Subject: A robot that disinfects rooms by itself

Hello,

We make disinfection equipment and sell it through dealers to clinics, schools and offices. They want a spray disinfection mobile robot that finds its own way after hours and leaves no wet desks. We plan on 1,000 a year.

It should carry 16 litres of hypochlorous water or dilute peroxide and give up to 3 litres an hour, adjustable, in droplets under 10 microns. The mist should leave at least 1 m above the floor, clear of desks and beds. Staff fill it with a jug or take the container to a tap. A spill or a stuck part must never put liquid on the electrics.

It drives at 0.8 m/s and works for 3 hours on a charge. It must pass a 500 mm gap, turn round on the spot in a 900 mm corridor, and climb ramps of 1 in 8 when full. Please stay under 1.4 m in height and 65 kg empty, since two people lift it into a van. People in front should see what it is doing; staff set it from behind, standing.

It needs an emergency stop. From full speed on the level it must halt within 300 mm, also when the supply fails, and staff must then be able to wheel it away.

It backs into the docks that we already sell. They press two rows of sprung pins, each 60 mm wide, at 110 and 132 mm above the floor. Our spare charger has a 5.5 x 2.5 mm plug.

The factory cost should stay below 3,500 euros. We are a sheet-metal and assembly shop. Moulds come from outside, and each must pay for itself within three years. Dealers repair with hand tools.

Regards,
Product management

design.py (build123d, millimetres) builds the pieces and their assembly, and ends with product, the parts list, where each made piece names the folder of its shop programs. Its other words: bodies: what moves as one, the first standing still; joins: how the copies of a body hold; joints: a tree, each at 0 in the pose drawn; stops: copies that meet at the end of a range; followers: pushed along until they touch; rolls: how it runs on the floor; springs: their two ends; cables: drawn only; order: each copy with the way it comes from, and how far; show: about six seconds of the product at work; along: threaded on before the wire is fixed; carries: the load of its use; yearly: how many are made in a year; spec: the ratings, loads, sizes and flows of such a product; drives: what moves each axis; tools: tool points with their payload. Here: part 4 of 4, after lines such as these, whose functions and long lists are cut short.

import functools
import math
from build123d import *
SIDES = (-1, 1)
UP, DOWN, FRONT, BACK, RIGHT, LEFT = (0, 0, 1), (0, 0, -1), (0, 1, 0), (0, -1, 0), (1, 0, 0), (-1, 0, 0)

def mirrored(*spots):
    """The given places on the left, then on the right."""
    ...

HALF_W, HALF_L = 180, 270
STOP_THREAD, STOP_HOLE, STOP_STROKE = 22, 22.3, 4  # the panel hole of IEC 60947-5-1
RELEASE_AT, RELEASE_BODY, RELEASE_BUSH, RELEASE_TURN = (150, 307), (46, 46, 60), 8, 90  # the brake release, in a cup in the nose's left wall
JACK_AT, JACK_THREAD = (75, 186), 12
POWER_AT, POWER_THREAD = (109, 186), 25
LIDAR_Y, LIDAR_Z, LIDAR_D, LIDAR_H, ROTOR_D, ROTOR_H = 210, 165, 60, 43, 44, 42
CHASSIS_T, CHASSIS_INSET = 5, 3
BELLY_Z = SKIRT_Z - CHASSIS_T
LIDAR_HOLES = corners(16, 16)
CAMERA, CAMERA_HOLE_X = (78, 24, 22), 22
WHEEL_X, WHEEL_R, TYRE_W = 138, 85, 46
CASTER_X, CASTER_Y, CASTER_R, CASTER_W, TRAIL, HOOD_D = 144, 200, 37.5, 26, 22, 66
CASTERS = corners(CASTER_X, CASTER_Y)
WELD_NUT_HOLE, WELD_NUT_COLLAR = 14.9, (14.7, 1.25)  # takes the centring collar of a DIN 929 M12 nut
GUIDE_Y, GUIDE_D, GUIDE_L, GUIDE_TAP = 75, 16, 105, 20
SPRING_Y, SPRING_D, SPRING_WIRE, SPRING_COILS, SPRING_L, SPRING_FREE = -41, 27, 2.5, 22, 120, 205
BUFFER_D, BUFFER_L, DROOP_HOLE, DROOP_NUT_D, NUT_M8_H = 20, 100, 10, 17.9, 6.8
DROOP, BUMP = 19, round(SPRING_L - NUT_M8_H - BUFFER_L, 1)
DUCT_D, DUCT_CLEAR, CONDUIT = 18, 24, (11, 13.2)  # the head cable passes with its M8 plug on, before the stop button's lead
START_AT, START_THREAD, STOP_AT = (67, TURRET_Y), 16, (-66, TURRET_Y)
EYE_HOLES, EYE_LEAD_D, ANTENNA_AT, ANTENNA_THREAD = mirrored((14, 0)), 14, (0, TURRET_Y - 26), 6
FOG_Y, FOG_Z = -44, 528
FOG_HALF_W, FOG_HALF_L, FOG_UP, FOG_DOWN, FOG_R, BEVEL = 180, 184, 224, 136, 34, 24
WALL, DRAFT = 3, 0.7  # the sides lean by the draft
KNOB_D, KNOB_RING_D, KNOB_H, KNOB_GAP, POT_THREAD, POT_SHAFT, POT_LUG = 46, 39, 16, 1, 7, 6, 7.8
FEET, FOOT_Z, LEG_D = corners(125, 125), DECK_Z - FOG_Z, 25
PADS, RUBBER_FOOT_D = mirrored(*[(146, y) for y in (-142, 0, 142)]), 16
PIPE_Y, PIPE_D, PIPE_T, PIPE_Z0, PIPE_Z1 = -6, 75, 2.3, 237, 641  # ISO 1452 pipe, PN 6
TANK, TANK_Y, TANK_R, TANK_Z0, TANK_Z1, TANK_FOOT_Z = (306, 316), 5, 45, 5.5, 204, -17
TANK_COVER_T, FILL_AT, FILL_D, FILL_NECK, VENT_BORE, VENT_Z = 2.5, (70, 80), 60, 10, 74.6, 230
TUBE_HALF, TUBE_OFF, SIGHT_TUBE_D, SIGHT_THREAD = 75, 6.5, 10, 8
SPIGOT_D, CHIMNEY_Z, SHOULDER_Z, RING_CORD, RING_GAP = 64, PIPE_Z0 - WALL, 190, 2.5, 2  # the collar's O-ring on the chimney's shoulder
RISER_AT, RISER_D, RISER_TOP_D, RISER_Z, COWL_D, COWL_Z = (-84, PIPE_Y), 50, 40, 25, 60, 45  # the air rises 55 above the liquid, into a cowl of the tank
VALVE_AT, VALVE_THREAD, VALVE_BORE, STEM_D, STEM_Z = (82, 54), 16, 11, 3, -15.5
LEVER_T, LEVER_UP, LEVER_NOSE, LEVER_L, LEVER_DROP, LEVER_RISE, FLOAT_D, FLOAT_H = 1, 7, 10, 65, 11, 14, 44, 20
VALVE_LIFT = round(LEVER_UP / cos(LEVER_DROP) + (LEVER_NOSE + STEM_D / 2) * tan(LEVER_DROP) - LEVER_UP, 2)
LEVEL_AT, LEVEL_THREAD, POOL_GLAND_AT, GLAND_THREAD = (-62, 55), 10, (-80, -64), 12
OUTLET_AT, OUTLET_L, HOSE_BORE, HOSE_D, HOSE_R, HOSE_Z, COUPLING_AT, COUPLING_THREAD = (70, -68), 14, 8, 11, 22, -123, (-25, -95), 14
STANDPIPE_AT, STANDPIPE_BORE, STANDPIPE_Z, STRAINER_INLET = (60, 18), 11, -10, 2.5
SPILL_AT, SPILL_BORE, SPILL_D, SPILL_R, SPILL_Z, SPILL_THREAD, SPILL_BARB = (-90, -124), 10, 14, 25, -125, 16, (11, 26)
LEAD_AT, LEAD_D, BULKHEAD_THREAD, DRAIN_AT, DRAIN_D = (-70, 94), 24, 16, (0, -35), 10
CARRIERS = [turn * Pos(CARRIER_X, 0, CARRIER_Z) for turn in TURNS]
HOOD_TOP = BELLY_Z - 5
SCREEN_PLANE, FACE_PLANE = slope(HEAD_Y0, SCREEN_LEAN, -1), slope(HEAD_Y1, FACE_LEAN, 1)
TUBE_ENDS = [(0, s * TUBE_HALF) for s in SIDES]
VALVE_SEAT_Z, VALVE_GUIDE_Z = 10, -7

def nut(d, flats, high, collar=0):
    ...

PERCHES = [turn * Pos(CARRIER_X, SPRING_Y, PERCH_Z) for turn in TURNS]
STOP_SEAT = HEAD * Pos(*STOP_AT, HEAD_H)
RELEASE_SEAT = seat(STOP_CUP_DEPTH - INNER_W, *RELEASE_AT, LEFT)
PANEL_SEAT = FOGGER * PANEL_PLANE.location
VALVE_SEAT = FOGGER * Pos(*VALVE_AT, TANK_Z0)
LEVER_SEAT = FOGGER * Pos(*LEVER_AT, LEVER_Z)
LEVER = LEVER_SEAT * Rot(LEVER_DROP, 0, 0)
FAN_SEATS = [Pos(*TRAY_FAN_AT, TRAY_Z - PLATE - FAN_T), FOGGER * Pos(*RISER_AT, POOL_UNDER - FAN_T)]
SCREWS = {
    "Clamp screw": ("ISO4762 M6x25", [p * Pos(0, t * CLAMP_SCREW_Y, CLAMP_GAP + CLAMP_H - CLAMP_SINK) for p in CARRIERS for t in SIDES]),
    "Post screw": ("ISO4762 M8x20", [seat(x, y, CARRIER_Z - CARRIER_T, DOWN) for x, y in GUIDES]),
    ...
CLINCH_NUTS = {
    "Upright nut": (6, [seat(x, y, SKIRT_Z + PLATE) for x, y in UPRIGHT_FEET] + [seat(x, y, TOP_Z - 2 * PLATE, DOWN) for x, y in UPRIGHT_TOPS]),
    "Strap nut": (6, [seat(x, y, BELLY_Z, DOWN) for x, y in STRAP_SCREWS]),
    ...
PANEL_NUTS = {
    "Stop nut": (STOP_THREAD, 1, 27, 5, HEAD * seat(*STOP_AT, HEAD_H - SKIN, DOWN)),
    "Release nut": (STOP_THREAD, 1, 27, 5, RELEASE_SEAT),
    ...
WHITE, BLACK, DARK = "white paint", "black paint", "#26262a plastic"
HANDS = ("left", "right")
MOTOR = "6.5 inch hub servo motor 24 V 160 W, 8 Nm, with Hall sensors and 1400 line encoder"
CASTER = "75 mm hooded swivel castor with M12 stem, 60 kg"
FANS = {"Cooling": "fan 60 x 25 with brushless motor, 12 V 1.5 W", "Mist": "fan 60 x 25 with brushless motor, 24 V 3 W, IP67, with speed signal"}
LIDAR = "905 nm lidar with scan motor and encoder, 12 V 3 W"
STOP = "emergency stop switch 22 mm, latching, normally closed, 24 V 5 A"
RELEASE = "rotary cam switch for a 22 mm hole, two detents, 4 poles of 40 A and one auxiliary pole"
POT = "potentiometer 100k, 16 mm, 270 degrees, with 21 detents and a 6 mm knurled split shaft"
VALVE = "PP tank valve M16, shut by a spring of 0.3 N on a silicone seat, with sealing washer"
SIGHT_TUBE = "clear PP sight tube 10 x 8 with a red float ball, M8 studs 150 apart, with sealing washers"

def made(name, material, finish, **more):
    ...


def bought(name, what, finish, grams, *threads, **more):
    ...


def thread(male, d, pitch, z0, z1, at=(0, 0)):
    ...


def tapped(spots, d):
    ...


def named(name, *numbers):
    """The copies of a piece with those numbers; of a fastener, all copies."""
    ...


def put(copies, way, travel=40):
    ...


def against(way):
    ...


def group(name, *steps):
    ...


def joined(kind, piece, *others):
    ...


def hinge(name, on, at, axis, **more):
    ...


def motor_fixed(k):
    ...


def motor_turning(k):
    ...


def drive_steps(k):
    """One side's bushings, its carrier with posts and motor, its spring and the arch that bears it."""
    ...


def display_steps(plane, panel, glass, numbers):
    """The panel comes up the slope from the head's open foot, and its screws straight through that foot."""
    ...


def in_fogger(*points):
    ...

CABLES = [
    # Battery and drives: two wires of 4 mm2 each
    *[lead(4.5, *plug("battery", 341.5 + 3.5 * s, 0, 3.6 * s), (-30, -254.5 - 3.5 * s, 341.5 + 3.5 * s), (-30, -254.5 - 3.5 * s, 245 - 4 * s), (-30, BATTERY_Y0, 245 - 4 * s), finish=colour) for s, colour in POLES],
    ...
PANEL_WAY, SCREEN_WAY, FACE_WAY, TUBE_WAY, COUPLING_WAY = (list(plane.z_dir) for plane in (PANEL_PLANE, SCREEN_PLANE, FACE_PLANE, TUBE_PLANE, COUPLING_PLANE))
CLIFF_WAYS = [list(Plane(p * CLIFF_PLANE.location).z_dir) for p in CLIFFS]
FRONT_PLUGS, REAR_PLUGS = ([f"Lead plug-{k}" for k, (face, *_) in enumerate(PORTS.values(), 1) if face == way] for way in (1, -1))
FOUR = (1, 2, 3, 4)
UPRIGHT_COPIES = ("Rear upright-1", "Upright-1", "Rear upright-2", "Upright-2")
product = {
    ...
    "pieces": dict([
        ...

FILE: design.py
        made("Axle clamp", "aluminium 6061-T6", "aluminium"),
        made("Suspension spring", "spring steel", "blackened steel"),
        made("Electronics tray", "aluminium 5052-H32", "aluminium"),
        *[made(name, "stainless steel 316", "stainless steel") for name in ("Float yoke", "Float lever")],
        *[made(name, "foam", "black rubber") for name in ("Battery pad", "Tank gasket", "Hatch gasket")],  # closed-cell EPDM
        *[made(name, "FR4", "green") for name in ("Power board", "Fogger board")],
        made("Contact block", "ABS V0", "black plastic"),
        made("Charging strip", "brass C360", "copper"),
        *[made(name, "acrylic", DARK) for name in ("Front window", "Turret window", "Knob panel")],
        made("Sight glass", "acrylic", "clear"),
        *[made(name, "ABS", "white plastic") for name in ("Fogger housing", "Shroud", "Knob", "Collar", "Turret")],
        *[made(name, "ABS", DARK) for name in ("Left lid", "Right lid")],
        *[made(name, "PP", DARK) for name in ("Basin", "Tank", "Tank cover")],
        made("Mist pipe", "PVC", "white plastic"),
        bought("Elbow", "PVC-U pipe elbow 75 mm, 45 degrees, EN 1329", "white plastic", 100, material="PVC"),
        bought("Caster stem", CASTER, "blackened steel", 95, thread(True, 12, 1.75, BELLY_Z + 1, BELLY_Z + 18)),
        bought("Caster nut", "hexagon weld nut M12, DIN 929", BLACK, 14, thread(False, 12, 1.75, -WELD_NUT_COLLAR[1], 10), material="mild steel S235"),
        bought("Caster hood", CASTER, "black plastic", 190),
        bought("Caster wheel", CASTER, "black rubber", 130),
        bought("Motor axle", MOTOR, "steel", 145),
        bought("Motor stator", MOTOR, "copper", 1100),
        bought("Motor rotor", MOTOR, "steel", 420),
        bought("Motor drum", MOTOR, BLACK, 540),
        bought("Motor cover", MOTOR, BLACK, 195),
        bought("Hub bearing inner ring", MOTOR, "steel", 14),
        bought("Hub bearing outer ring", MOTOR, "steel", 25),
        bought("Hub seal", MOTOR, "black rubber", 4, material="rubber NBR"),
        bought("Encoder ring", MOTOR, "blackened steel", 14),
        bought("Encoder head", MOTOR, "green plastic", 5),
        bought("Tyre", MOTOR, "black rubber", 380),
        bought("Guide bushing", "sealed linear ball bushing LMK16LUU, nickel plated, with a square flange", "steel", 200),
        bought("Guide post", f"hardened, ground and chromed linear shaft {GUIDE_D} h6 x {GUIDE_L}, one end tapped M8", "chrome", 160, thread(False, 8, 1.25, 0, GUIDE_TAP), material="hardened shaft steel"),
        bought("Bump stop", f"rubber buffer {BUFFER_D} x 7.5 x {BUFFER_L}", "black rubber", 32, material="rubber"),
        bought("Droop nut", "self-locking flange nut M8 with nylon insert, DIN 6926", "zinc steel", 8, thread(False, 8, 1.25, 0, 11.1)),
        bought("Chassis grommet", f"rubber grommet for a 22 hole in {CHASSIS_T} mm", "black rubber", 2, material="rubber"),
        bought("Tray grommet", "rubber grommet for a 22 hole in 2 mm", "black rubber", 2, material="rubber"),
        bought("Duct grommet", f"rubber grommet for a {DUCT_D} hole in 2 mm", "black rubber", 1, material="rubber"),
        bought("Cable sleeve", "nylon conduit 11 x 13, 575 long", "black plastic", 27, material="PA6"),
        bought("Drop sensor", "time-of-flight drop sensor M8, 5 V 0.1 W", "black plastic", 8, thread(True, 8, 1.25, 0, -10)),
        bought("Battery", "LiFePO4 battery pack 25.6 V 25 Ah with protection board, thermistor, charge counter and RS-485", "#2a5caa plastic", 6300),
        bought("Navigation computer", "computer 12 V 15 W with CAN, RS-485, USB, isolated I/O, a watchdog contact, a relay output and a fan header", "blackened steel", 620),
        bought("Lead plug", "keyed plug, moulded on its lead", "black plastic", 4),
        bought("Motor driver", "dual hub servo driver 24 V, 2 x 15 A, 30 A peak in the phases, with CAN and an enable input", "blackened steel", 450),
        bought("Brake contactor", "contactor 24 V 4 W with 4 break poles of 40 A and a force-guided make contact", "#c8c8c4 plastic", 400),
        bought("Inertial sensor", "inertial unit 5 V 0.2 W", "#c0281e plastic", 25),
        *[bought(f"{use} {part}", what, "black plastic", grams) for use, what in FANS.items() for part, grams in (("fan", 45), ("impeller", 20))],
        bought("Lidar base", LIDAR, "black plastic", 140, *tapped(LIDAR_HOLES, 3)),
        bought("Lidar rotor", LIDAR, "black plastic", 50),
        bought("Depth camera", "depth camera, USB 5 V 2 W", "black plastic", 70, *tapped(mirrored((CAMERA_HOLE_X, 0)), 3)),
        bought("Ceiling camera", "mapping camera, USB 5 V 1 W", "black plastic", 45, *tapped(EYE_HOLES, 3)),
        bought("Antenna", "dual-band Wi-Fi stub antenna with M6 stud", "black plastic", 8, thread(True, ANTENNA_THREAD, 0.75, 0, -10)),
        bought("Stop button", STOP, "black plastic", 35, thread(True, STOP_THREAD, 1, 0, -40)),
        bought("Stop knob", STOP, "#c8202a plastic", 10),
        bought("Release switch", RELEASE, "black plastic", 190, thread(True, STOP_THREAD, 1, 0, RELEASE_BUSH)),
        bought("Release spindle", RELEASE, "zinc steel", 8),
        bought("Release knob", "wing knob 32 mm for a 6 mm spindle with a flat", "black plastic", 9),
        bought("Power button", "latching push switch 25 mm, 24 V 10 A", "white plastic", 30, thread(True, POWER_THREAD, 1, 0, -32)),
        bought("Start button", "push switch 16 mm, 5 V", "#4c9a2a plastic", 12, thread(True, START_THREAD, 1, 0, -24)),
        bought("Charge socket", "DC socket 5.5 x 2.5, 30 V 10 A", "chrome", 10, thread(True, JACK_THREAD, 1, 0, -18)),
        bought("Battery gauge", "snap-in battery display 5 V 0.2 W", "black plastic", 35, material="ABS"),
        bought("Range sensor", "ultrasonic range sensor 16 mm in a rubber sleeve, 5 V 0.1 W", "#dcdcdc plastic", 8, material="rubber"),
        bought("Speaker", "box speaker 4 ohm 3 W", "black plastic", 35),
        bought("Touch screen", "7 inch 1024 x 600 panel computer 12 V 8 W with Wi-Fi and touch controller", "black plastic", 320),
        bought("Face display", "7 inch display 5 V 3 W", "black plastic", 160),
        bought("Touch glass", "cover glass 190 x 104 with touch film and a 20 mm flat tail", "black plastic", 74, material="glass"),
        bought("Face glass", "cover glass 190 x 104", "#cdf4f6 plastic", 74, material="glass"),
        bought("Ring lug", "tinned ring lug M4 for 1 mm2, bent 90 degrees", "zinc steel", 1, material="copper"),
        bought("Potentiometer", POT, "zinc steel", 8, thread(True, POT_THREAD, 0.75, 0, 9.5)),
        bought("Potentiometer shaft", POT, "aluminium", 2),
        bought("Atomizer", "six-disc ultrasonic atomizer 1.7 MHz, 24 V 150 W, 3 L/h, with thermal cut-out, potted in stainless steel", "stainless steel", 850),
        # The sealing washers of level switch, feed valve, overflow elbow, sight tube, socket and gland are drawn as part of their flanges
        bought("Level switch", "PP float switch M10 with a low and a high float in series, 24 V 0.5 A, with sealing washer", "white plastic", 22, thread(True, LEVEL_THREAD, 1.5, 0, -14)),

        bought("Feed valve", VALVE, "white plastic", 4, thread(True, VALVE_THREAD, 1.5, 0, VALVE_SEAT_Z), material="PP"),
        bought("Feed poppet", VALVE, "white plastic", 1, material="PP"),
        bought("Valve strainer", f"PP strainer cap M16x1.5 with 0.3 mm mesh and two {STRAINER_INLET} mm inlets", "white plastic", 3, thread(False, VALVE_THREAD, 1.5, 0, 5), material="PP"),
        bought("Feed float", f"hollow PP float {FLOAT_D} x {FLOAT_H} with an M4 insert", "white plastic", 12, thread(False, 4, 0.7, 0, -8), material="PP"),
        bought("Float pin", "clevis pin 3 x 25 with a groove, A4", "stainless steel", 1.5, material="stainless steel 316"),
        bought("Sight tube", SIGHT_TUBE, "clear", 9, *[thread(True, SIGHT_THREAD, 1.25, 0, -10, at) for at in TUBE_ENDS], material="PP"),
        bought("Sight ball", SIGHT_TUBE, "#c0281e plastic", 0.15, material="PP", rattles=True),
        bought("Sight nut", "PP nut M8", "white plastic", 0.5, thread(False, SIGHT_THREAD, 1.25, 0, 5), material="PP"),
        bought("Fill plug", f"silicone plug for a {FILL_D} hole", "black rubber", 20, material="silicone"),
        bought("Drain coupling", "self-closing PP hose coupling, panel thread M14, 8 mm barb", "white plastic", 5, thread(True, COUPLING_THREAD, 1.5, 0, -12), material="PP"),
        bought("Drain hose", f"silicone hose {HOSE_BORE} x {HOSE_D}", "white rubber", 22, material="silicone", tube=HOSE_D),
        bought("Hose clip", f"spring hose clip {HOSE_D} mm", "stainless steel", 1),
        bought("Overflow elbow", "PP bulkhead elbow, panel thread M16, 10 mm barb, with sealing washer", "white plastic", 6, thread(True, SPILL_THREAD, 1.5, 0, -WALL - 6), material="PP"),
        bought("Overflow hose", f"silicone hose {SPILL_BORE} x {SPILL_D}", "white rubber", 25, material="silicone", tube=SPILL_D),
        bought("Overflow clip", f"spring hose clip {SPILL_D} mm", "stainless steel", 1.5),
        bought("Fogger socket", "IP67 panel socket M16, 2 poles of 10 A and 4 for signals, with sealing washer", "black plastic", 12, thread(True, BULKHEAD_THREAD, 1, 0, -14), thread(True, 14, 1, 2, 12)),
        bought("Fogger plug", "IP67 keyed plug with an M14 ring, 2 poles of 10 A and 4 for signals", "black plastic", 14, thread(False, 14, 1, 3, 12)),
        bought("Fogger washer", "large washer M5, DIN 9021, A4", "stainless steel", 1.5, material="stainless steel 316"),
        bought("Weld stud", "weld stud M4x10, ISO 13918 PT", "steel", 1, thread(True, 4, 0.7, 1, 10), material="mild steel S235"),
        *[bought(name, f"panel nut M{d}x{pitch}", "white plastic" if pitch == 1.5 else "zinc steel", round(nut(d, flats, high).volume * (0.0012 if pitch == 1.5 else 0.0078), 1),
                 thread(False, d, pitch, 0, high)) for name, (d, pitch, flats, high, _) in PANEL_NUTS.items()],
        *[(name, {"bought": what, **({"finish": "stainless steel"} if name in ("Gusset screw", "Service screw", "Fogger screw", "Tank screw", "Atomizer screw", "Yoke screw", "Float screw") else {})}) for name, (what, _) in SCREWS.items()],
        *[(name, {"bought": f"CLINCH M{d}"}) for name, (d, _) in CLINCH_NUTS.items()],
        *[(name, {"bought": what}) for name, what in {"Perch nut": "ISO4032 M8", "Block nut": "ISO10511 M4", "Sensor nut": "ISO4035 M8", "Terminal washer": "DIN137 M4",
                                                      "Collar seal": f"ORING {SPIGOT_D - 0.5}x{RING_CORD}", "Rubber foot": f"FOOT {RUBBER_FOOT_D}x{-FOOT_Z - FOG_DOWN}",
                                                      "Standoff": "STANDOFF M3x10", "Display standoff": "STANDOFF M3x10", "Cable gland": "GLAND M12"}.items()],
        ("Float clip", {"bought": "DIN6799 2.3", "finish": "stainless steel"}),
    ]),
    "bodies": {
        "base": ["Chassis-1"],
        **{f"{hand} carrier": [f"Wheel carrier-{k}", f"Axle clamp-{k}", *[copy for name in ("Guide post", "Post screw", "Clamp screw") for copy in named(name, 2 * k - 1, 2 * k)], *motor_fixed(k)]
           for k, hand in enumerate(HANDS, 1)},
        **{f"{hand} wheel": motor_turning(k) for k, hand in enumerate(HANDS, 1)},
        **{f"swivel {k}": named("Caster hood", k) for k in FOUR},
        **{f"caster {k}": named("Caster wheel", k) for k in FOUR},
        "lidar": ["Lidar rotor-1"], "cooling fan": ["Cooling impeller-1"], "mist fan": ["Mist impeller-1"], "knob": ["Knob-1", "Potentiometer shaft-1"],
        "float": ["Float lever-1", "Feed float-1", "Float screw-1"], "poppet": ["Feed poppet-1"], "stop": ["Stop knob-1"], "release": ["Release spindle-1", "Release knob-1"],
    },
    # Machine screws in steel get medium threadlocker, but none that touches plastic or carries current. Self-clinching nuts and standoffs count as pressed
    # The clamp screws are tightened evenly, to 5 Nm. The fogger screws are A4, since spills gather in the basin's legs; a nylon patch locks them, and they get 1.5 Nm
    "joins": [
        *joined("weld", "Chassis-1", *named("Caster nut", *FOUR)),
        *joined("press", "Chassis-1", *named("Strap nut")),
        *[j for k in (1, 2) for j in joined("press", f"Droop bolt-{k}", f"Bump stop-{k}")],
        *[j for k, copy in enumerate(UPRIGHT_COPIES, 1) for j in joined("press", copy, *named("Upright nut", k, k + 4))],
        *joined("press", "Electronics tray-1", *named("Tray nut"), *named("Case nut"), *named("Standoff", *FOUR, 5)),
        *joined("press", "Navigation computer-1", *FRONT_PLUGS, *REAR_PLUGS),
        *joined("glue", "Electronics tray-1", "Inertial sensor-1"),  # this, the speaker, the hatch's gasket and the cover glasses sit on adhesive tape
        *joined("glue", "Battery-1", *named("Battery pad", *FOUR)),
        # Shell, frame and head are TIG welded, ground flush and powder coated
        *joined("weld", "Shell wall-1", "Nose-1", "Front cover-1", "Top plate-1", *named("Weld stud", 1, 2)),
        *joined("weld", "Nose-1", "Top plate-1", "Slot ceiling-1", "Stop cup-1"),
        *joined("weld", "Slot back-1", "Slot ceiling-1", "Slot floor-1"),
        *joined("weld", "Front cover-1", "Slot floor-1"),
        *joined("weld", "Top plate-1", *named("Deck lug", 1, 2), *named("Hatch coaming", 1, 2), "Downpipe-1"),
        *joined("glue", "Deck-1", "Hatch gasket-1"),
        *joined("press", "Shell wall-1", *named("Shell nut", *FOUR), *named("Service nut")),
        *joined("press", "Front cover-1", *named("Shell nut", 5, 6, 7, 8)),
        *joined("press", "Top plate-1", *named("Frame nut")),
        *joined("press", "Deck-1", *named("Deck nut"), *named("Gusset nut")),
        *joined("snap", "Shell wall-1", "Battery gauge-1", *named("Range sensor", 1, 2)),
        *joined("glue", "Front cover-1", "Front window-1"),
        *joined("glue", "Service plate-1", "Speaker-1"),
        *joined("weld", "Sill-1", *named("Side post", 1, 2), "Middle post-1", "Frame foot-1"),
        *[j for k in (1, 2) for j in joined("weld", f"Side post-{k}", f"Nut bar-{k}")],
        *joined("weld", "Frame foot-1", *named("Side post", 1, 2), *named("Foot cap", 1, 2)),
        *joined("weld", "Top rail-1", *named("Side post", 1, 2), "Middle post-1", *named("Corner cap", 1, 2), "Head shelf-1"),
        *joined("weld", "Head hood-1", "Left cheek-1", "Right cheek-1"),
        *joined("press", "Cable sleeve-1", *named("Duct grommet", 1, 2)),
        *joined("press", "Left cheek-1", *named("Head nut", 1, 2)),
        *joined("press", "Right cheek-1", *named("Head nut", 3, 4)),
        *joined("press", "Head hood-1", *named("Display standoff", *range(1, 9))),
        *joined("glue", "Head hood-1", "Turret-1", "Touch glass-1", "Face glass-1"),
        *joined("glue", "Turret-1", "Turret window-1"),
        *joined("glue", "Fogger housing-1", "Knob panel-1", *named("Rubber foot", *range(1, 7))),
        *joined("clamp", "Drain hose-1", *named("Hose clip", 1, 2)),
        *joined("press", "Drain hose-1", "Drain coupling-1", "Basin-1"),
        *joined("clamp", "Overflow hose-1", *named("Overflow clip", 1, 2)),
        *joined("press", "Overflow hose-1", "Overflow elbow-1", "Basin-1"),
        *joined("weld", "Tank-1", "Tank cover-1"),
        *joined("press", "Tank cover-1", "Fill plug-1"),
        *joined("press", "Potentiometer shaft-1", "Knob-1"),
        *joined("press", "Release spindle-1", "Release knob-1"),
        *joined("rests", "Basin-1", "Tank-1", "Shroud-1"),  # they lift off together
        *joined("glue", "Shroud-1", "Sight glass-1"),
        *joined("rests", "Shroud-1", "Left lid-1", "Right lid-1"),
        *joined("press", "Collar seal-1", "Tank-1", "Collar-1"),  # the O-ring's friction holds the collar
        *joined("press", "Basin-1", "Tank gasket-1"),
        *joined("glue", "Mist pipe-1", "Collar-1", "Elbow-1"),
    ],
    "joints": [
        *[{**hinge(f"{hand} carrier", "base", p.position, UP, range=[-DROOP, BUMP]), "type": "slide"} for p, hand in zip(CARRIERS, HANDS)],
        *[hinge(f"{hand} wheel", f"{hand} carrier", (s * WHEEL_X, 0, WHEEL_R), LEFT) for s, hand in zip(SIDES, HANDS)],
        *[hinge(f"swivel {k}", "base", (x, y, HOOD_TOP), UP) for k, (x, y) in enumerate(CASTERS, 1)],
        *[hinge(f"caster {k}", f"swivel {k}", (x, y - math.copysign(TRAIL, y), CASTER_R), LEFT) for k, (x, y) in enumerate(CASTERS, 1)],
        hinge("lidar", "base", (0, LIDAR_Y, LIDAR_Z + LIDAR_H), UP),
        *[hinge(name, "base", place.position, UP) for name, place in zip(("cooling fan", "mist fan"), FAN_SEATS)],
        hinge("knob", "base", PANEL_SEAT.position, PANEL_WAY, range=[-135, 135], holds_by=["Potentiometer-1", "Potentiometer shaft-1"]),
        hinge("float", "base", LEVER_SEAT.position, LEFT, range=[0, LEVER_DROP + LEVER_RISE], holds_by="load"),
        {**hinge("poppet", "base", VALVE_SEAT.position, UP, range=[-VALVE_LIFT, 0.5]), "type": "slide"},
        {**hinge("stop", "base", STOP_SEAT.position, DOWN, range=[0, STOP_STROKE], holds_by=["Stop button-1", "Stop knob-1"]), "type": "slide"},
        hinge("release", "base", RELEASE_SEAT.position, LEFT, range=[0, RELEASE_TURN], holds_by=["Release switch-1", "Release spindle-1"]),
    ],
    "stops": [{"joint": f"{hand} carrier", "at": at, "between": [f"Wheel carrier-{k}", f"{stop}-{k}"]} for k, hand in enumerate(HANDS, 1) for at, stop in ((BUMP, "Bump stop"), (-DROOP, "Droop nut"))]
    + [{"joint": "float", "at": at, "between": ["Float lever-1", "Float yoke-1"]} for at in (0, LEVER_DROP + LEVER_RISE)]
    + [{"joint": "poppet", "at": -VALVE_LIFT, "between": ["Feed poppet-1", "Feed valve-1"]}, {"joint": "stop", "at": STOP_STROKE, "between": ["Stop knob-1", "Stop button-1"]}],
    "followers": [{"joint": "poppet", "between": ["Feed poppet-1", "Float lever-1"], "toward": -1}],
    "springs": [{"copy": f"Suspension spring-{k}", "from": ["base", list(p.position)], "to": [f"{hand} carrier", list((p * Pos(0, 0, -SPRING_L)).position)]}
                for k, (p, hand) in enumerate(zip(PERCHES, HANDS), 1)],
    "rolls": {"along": list(FRONT), "wheels": [[f"{hand} wheel", f"Tyre-{k}"] for k, hand in enumerate(HANDS, 1)] + [[f"caster {k}", f"Caster wheel-{k}"] for k in FOUR]},
    "drives": [
        # 540 degrees a second is the robot's 0.8 m/s. The motors have no holding brake; without power, a contactor shorts their phases
        *[{"joint": f"{hand} wheel", "by": [f"Motor stator-{k}", f"Motor rotor-{k}"], "rated": 8, "peak": 15, "speed": 540, "brake": False} for k, hand in enumerate(HANDS, 1)],
        {"joint": "lidar", "by": ["Lidar base-1", "Lidar rotor-1"], "rated": 0.01, "peak": 0.02, "speed": 3600},
        *[{"joint": f"{use.lower()} fan", "by": [f"{use} fan-1", f"{use} impeller-1"], "rated": rated, "peak": 2 * rated, "speed": speed}
          for use, rated, speed in (("Cooling", 0.0015, 21000), ("Mist", 0.0025, 27000))],
    ],
    "tools": [{"on": "Tank-1", "at": [0, FOG_Y, FOG_Z + 100], "payload_kg": 16}],
    "carries": [{"on": ["Tank-1"], "newtons": 160}],
    # Rails. 25.6 V: battery, 30 A fuse on the power board; charged at 7 A from the strips or the socket, through an ideal diode each and a 10 A fuse.
    #   Switched 25.6 V, 3 A fuse: the power button; it feeds the converter and the stop loop. 12 V, 3.1 of 5 A: the board's converter.
    #   Drive rail 25.6 V, behind the main relay: 20 A for both motors at 15 Nm and 0.8 m/s, and 6 A for the fogger; 28 A in all at the battery.
    # Stop loop: stop button, the release switch's auxiliary pole, then the computer's watchdog contact. Behind all three lie the 22 ohm precharge,
    #   the coils of main relay and brake contactor, and the driver's enable. When the loop opens, or the supply fails, the driver lets go at once,
    #   the drive rail falls, and the contactor's 40 A break poles short both motors, which give 31 A at the most. Shorted, a 1:12 ramp lets it creep at 0.1 m/s.
    #   After a press on the start button, and only if the rail has fallen, the computer closes its contact; once the rail has filled, its relay output pulls in both coils.
    #   The enable passes a diode and the contactor's force-guided contact, which the computer reads: the driver wakes only when no pole is closed or welded.
    #   Once a day the computer opens the loop at 0.2 m/s and checks with the inertial unit that the robot stops short and straight, which finds a burnt pole.
    # Release switch: one pole in series with each of the contactor's. Turned, it frees both wheels without power, and holds the loop open.
    # Hub motors with Hall sensors and encoders: motor driver, one hybrid cable each through the axle, and a lead from their terminals to the contactor.
    # Computer (12 V): driver by CAN; the battery's charge counter by RS-485; stop loop, drive rail, socket and strips by the board's lead;
    #   lidar, depth camera, drop, range and inertial sensors, gauge, speaker and cooling fan, a lead each, but the rear drop sensors share those of the range sensors;
    #   the head by one cable up the middle post. Touch screen: face display, ceiling camera, antenna and start button.
    # Fogger board (drive rail, 10 A fuse, through the deck's socket): the computer starts it and reads the level and the fan's speed. The fan runs at
    #   full speed; the atomizer runs behind the level switch, in bursts that the knob, or the touch screen by pulses on the start line, sets from half to all of the time, for 1.5 to 3 L/h.
    "cables": CABLES,
    # Service: the service plate opens on the fuses and on the battery's plug, which isolates the robot. The pool drains by the coupling behind the fogger.
    # The tank, with the lids off, is lifted by its two wells, and stands on its skirt. Deck and fogger lift off after six side screws, and open the hatch.
    # With their leads unplugged there, and those of the rear drop sensors at the range sensors, above the sensor well, the body lifts off after twelve screws from below, and frees battery and lidar. Casters and carriers come out downward.
    "order": [
        {"put": ["Chassis-1"]},
        put(named("Caster nut", *FOUR), UP), put(named("Strap nut"), DOWN), *drive_steps(1), *drive_steps(2),
        put(named("Wheel guard", 1, 2), DOWN, 120), put("Sensor well-1", DOWN), put(named("Guard screw"), DOWN, 70),
        put(named("Chassis grommet", 1, 2) + named("Drop bracket", *FOUR), UP), put(named("Bracket screw", *range(3, 11)), UP),
        *[step for k, way in enumerate(CLIFF_WAYS, 1) for step in (put(f"Drop sensor-{k}", way, 20), put(f"Sensor nut-{k}", against(way), 12))], put("Battery tray-1", UP),
        group("battery", "Battery-1", put(named("Battery pad", 1, 2), DOWN), put(named("Battery pad", 3, 4), UP)), put("@battery", UP, 80), put("Battery strap-1", UP, 190), put(named("Strap screw"), UP),
        *[step for k, copy in enumerate(UPRIGHT_COPIES, 1) for step in (group(f"upright {k}", copy, put(f"Upright nut-{k}", UP, 20), put(f"Upright nut-{k + 4}", DOWN, 20)), put(f"@upright {k}", UP))],
        *[put([f"Caster {part}-{k}" for part in ("stem", "hood", "wheel")], DOWN) for k in FOUR], put(named("Upright screw", *FOUR), DOWN, 110),
        group("electronics", "Electronics tray-1", put(named("Tray nut", 1, 3), FRONT), put(named("Tray nut", 2, 4), BACK), put(named("Tray nut", 5, 6), UP), put(named("Case nut") + named("Standoff", *FOUR, 5), DOWN),
              put("Tray grommet-1", UP), put(["Navigation computer-1", "Motor driver-1", "Brake contactor-1", "Inertial sensor-1", "Power board-1"], UP), put(named("Case screw"), UP, 70),
              put(named("Board screw"), UP), put(["Cooling fan-1", "Cooling impeller-1"], DOWN), put(named("Fan screw"), DOWN), put(FRONT_PLUGS, FRONT, 15), put(REAR_PLUGS, BACK, 15)),
        put("@electronics", UP, 100), put(named("Tray screw", 1, 3), BACK), put(named("Tray screw", 2, 4), FRONT),
        group("lidar", "Lidar bracket-1", put("Depth camera-1", FRONT), put(named("Camera screw", 1, 2), BACK, 80), put(["Lidar base-1", "Lidar rotor-1"], UP), put(named("Lidar screw"), DOWN, 70)),
        put("@lidar", UP), put(named("Bracket screw", 1, 2), UP),
        group("shell", "Shell wall-1", put(named("Shell nut", *FOUR), UP), put(named("Service nut"), FRONT), put(named("Weld stud", 1, 2), FRONT), put("Nose-1", FRONT), put("Stop cup-1", RIGHT),
              group("top", "Top plate-1", put(named("Frame nut"), DOWN), put(named("Deck lug", 1, 2), UP), put("Hatch coaming-1", UP), put("Hatch coaming-2", UP)), put("@top", UP), put("Downpipe-1", UP, 280),
              put("Slot ceiling-1", DOWN), put("Slot back-1", FRONT, 260), put("Slot floor-1", DOWN, 110),
              group("cover", "Front cover-1", put(named("Shell nut", 5, 6, 7, 8), UP)), put("@cover", DOWN, 110), put("Front window-1", BACK),
              put(["Battery gauge-1", "Charge socket-1", "Power button-1", *named("Range sensor", 1, 2)], BACK),
              put(["Socket nut-1", "Power nut-1"], FRONT, 50),
              {"put": ["Release switch-1", "Release spindle-1"], "path": [[25, 0, 0], [0, -130, 0], [0, 0, -280]]}, put("Release nut-1", LEFT), put("Release knob-1", LEFT),
              group("contacts", "Contact block-1", put(named("Charging strip", 1, 2), BACK), put(named("Strip screw"), FRONT),
                    put(named("Ring lug", 1, 2), FRONT), put(named("Terminal washer", 1, 2), FRONT), put(named("Terminal screw"), FRONT)), put("@contacts", FRONT), put(named("Block nut", 1, 2), FRONT)),
        put("@shell", UP, 320), put("Duct grommet-1", UP), put(named("Shell screw"), DOWN), put(named("Upright screw", 5, 6, 7, 8), UP),
        group("service", "Service plate-1", put("Speaker-1", FRONT)), put("@service", BACK), put(named("Service screw"), BACK),
        group("frame", "Sill-1", put("Side post-1", LEFT), put("Side post-2", RIGHT), put(named("Nut bar", 1, 2), DOWN, 105), put("Middle post-1", UP),
              put("Frame foot-1", FRONT), put("Foot cap-1", LEFT), put("Foot cap-2", RIGHT),
              put("Top rail-1", UP), put(named("Corner cap", 1, 2), UP, 50), put("Head shelf-1", UP)),
        put("@frame", UP), put(named("Frame screw"), UP), put("Duct grommet-2", UP), put("Cable sleeve-1", UP, 580),
        group("deck", "Deck-1", put(named("Deck nut"), DOWN), put(named("Gusset nut", 1, 2), RIGHT, 20), put(named("Gusset nut", 3, 4), LEFT, 20),
              put("Fogger socket-1", UP), put(["Bulkhead nut-1", "Hatch gasket-1"], DOWN)), put("@deck", UP),
        put(["Deck screw-1", "Left gusset-1"], LEFT), put(["Deck screw-2", "Right gusset-1"], RIGHT), put(named("Gusset screw", *FOUR), LEFT), put(named("Gusset screw", 5, 6, 7, 8), RIGHT),
        group("housing", "Fogger housing-1", put("Fogger board-1", UP, 140), put(named("Fogger board screw"), UP, 140), put("Knob panel-1", PANEL_WAY),
              put(["Potentiometer-1", "Potentiometer shaft-1"], against(PANEL_WAY)), put("Pot nut-1", PANEL_WAY), put("Knob-1", PANEL_WAY),
              put(named("Rubber foot", *range(1, 7)), DOWN), put("Drain coupling-1", COUPLING_WAY), put("Coupling nut-1", against(COUPLING_WAY)),
              put("Overflow elbow-1", UP), put("Overflow nut-1", DOWN), put("Overflow clip-1", RIGHT), put("Overflow hose-1", RIGHT, 20), put("Overflow clip-2", UP),
              put("Hose clip-1", against(COUPLING_WAY)), put("Drain hose-1", against(COUPLING_WAY), 20), put("Hose clip-2", UP)),
        put("@housing", UP), put("Fogger plug-1", UP, 140),
        group("basin", "Basin-1", put(["Atomizer-1", "Level switch-1", "Cable gland-1"], UP, 100), put(named("Atomizer screw"), UP, 100),
              put(["Level nut-1", "Basin gland nut-1"], DOWN), put(["Mist fan-1", "Mist impeller-1"], DOWN), put(named("Blower screw"), DOWN),
              put(["Float yoke-1", "Tank gasket-1"], UP), put(named("Yoke screw"), UP),
              group("float", "Float lever-1", put("Feed float-1", DOWN), put("Float screw-1", Plane(LEVER).z_dir)), put("@float", UP, 60), put("Float pin-1", LEFT, 30), put("Float clip-1", UP)),
        put("@basin", UP, 150), put(named("Fogger washer", *FOUR), UP, 160), put(named("Fogger screw"), UP, 160),
        group("tank", "Tank-1", put(["Feed valve-1", "Feed poppet-1"], DOWN), put("Valve strainer-1", UP, 220), put(["Sight tube-1", "Sight ball-1"], TUBE_WAY), put(named("Sight nut", 1, 2), against(TUBE_WAY), 20),
              put("Collar seal-1", UP, 55), put("Tank cover-1", UP, 60), put("Fill plug-1", UP)),
        group("shroud", "Shroud-1", put("Sight glass-1", BACK), put("@tank", DOWN, 240), put(named("Tank screw"), DOWN, 230)),
        {"put": ["@shroud"], "path": [[0, 0, 70], [0, 400, 0]]},
        put(["Left lid-1", "Right lid-1"], UP), group("pipe", "Collar-1", put("Mist pipe-1", UP), put("Elbow-1", UP, 50)), put("@pipe", UP, 60),
        group("head", "Head hood-1", put(named("Display standoff", *FOUR), SCREEN_WAY), put(named("Display standoff", 5, 6, 7, 8), FACE_WAY),
              group("left cheek", "Left cheek-1", put(named("Head nut", 1, 2), UP)), put("@left cheek", LEFT),
              group("right cheek", "Right cheek-1", put(named("Head nut", 3, 4), UP)), put("@right cheek", RIGHT), put("Turret-1", UP),
              put("Ceiling camera-1", UP, 60), put(named("Camera screw", 3, 4), DOWN, 120), put("Antenna-1", UP, 70), put(["Turret window-1", "Start button-1"], UP), put(["Stop button-1", "Stop knob-1"], UP, 60),
              put(["Start nut-1", "Stop nut-1", "Antenna nut-1"], DOWN, 120),
              *display_steps(SCREEN_PLANE, "Touch screen-1", "Touch glass-1", FOUR), *display_steps(FACE_PLANE, "Face display-1", "Face glass-1", (5, 6, 7, 8))),
        put("@head", UP), put(named("Head screw"), DOWN),
    ],
    "show": [
        {"move": {"knob": 110, "lidar": 360, "mist fan": 720, "cooling fan": 720}, "seconds": 0.8},
        {"move": {"roll": 120, "swivel 1": 180, "swivel 3": -180, "lidar": 720, "mist fan": 1440, "cooling fan": 1440}, "seconds": 0.7},
        {"move": {"roll": 480, "left carrier": 10, "right carrier": 10, "float": LEVER_DROP, "lidar": 1260, "mist fan": 2520, "cooling fan": 2520}, "seconds": 1},
        {"move": {"roll": 800, "left carrier": 0, "right carrier": 0, "float": 0, "lidar": 1800, "mist fan": 3600, "cooling fan": 3600}, "seconds": 1},
        {"move": {"roll": 680, "swivel 1": 0, "swivel 2": 180, "swivel 3": 0, "swivel 4": -180, "lidar": 2160, "mist fan": 4320, "cooling fan": 4320}, "seconds": 0.8},
        {"move": {"roll": 0, "knob": 0, "lidar": 3060, "mist fan": 6120, "cooling fan": 6120}, "seconds": 1.8},
    ],
    "spec": {
        "size": [2 * HALF_W, None, None], "grams": 55000, "volts": 25.6, "watts": 200, "run_hours": 3,
        "flows": [{"of": "air", "bar": 0.001, "in": list(in_fogger((*RISER_AT, RISER_Z - 10))[0]), "out": list(in_fogger((0, PIPE_Y, PIPE_Z1 - 10))[0]), "bore": 15},
                  {"of": "water", "bar": 0.02, "in": list(in_fogger((VALVE_AT[0] + 16, VALVE_AT[1], TANK_Z0 + 14))[0]), "out": list(in_fogger((VALVE_AT[0] + 4, VALVE_AT[1], TANK_Z0 - 5))[0]),
                   "open": {"float": 0}, "shut": {"float": LEVER_DROP + 1}, "bore": 2},
                  {"of": "water", "bar": 0.01, "in": list(in_fogger((*STANDPIPE_AT, STANDPIPE_Z - 5))[0]), "out": list(in_fogger((*SPILL_AT, FOOT_Z))[0]), "bore": 6}],
    },
}
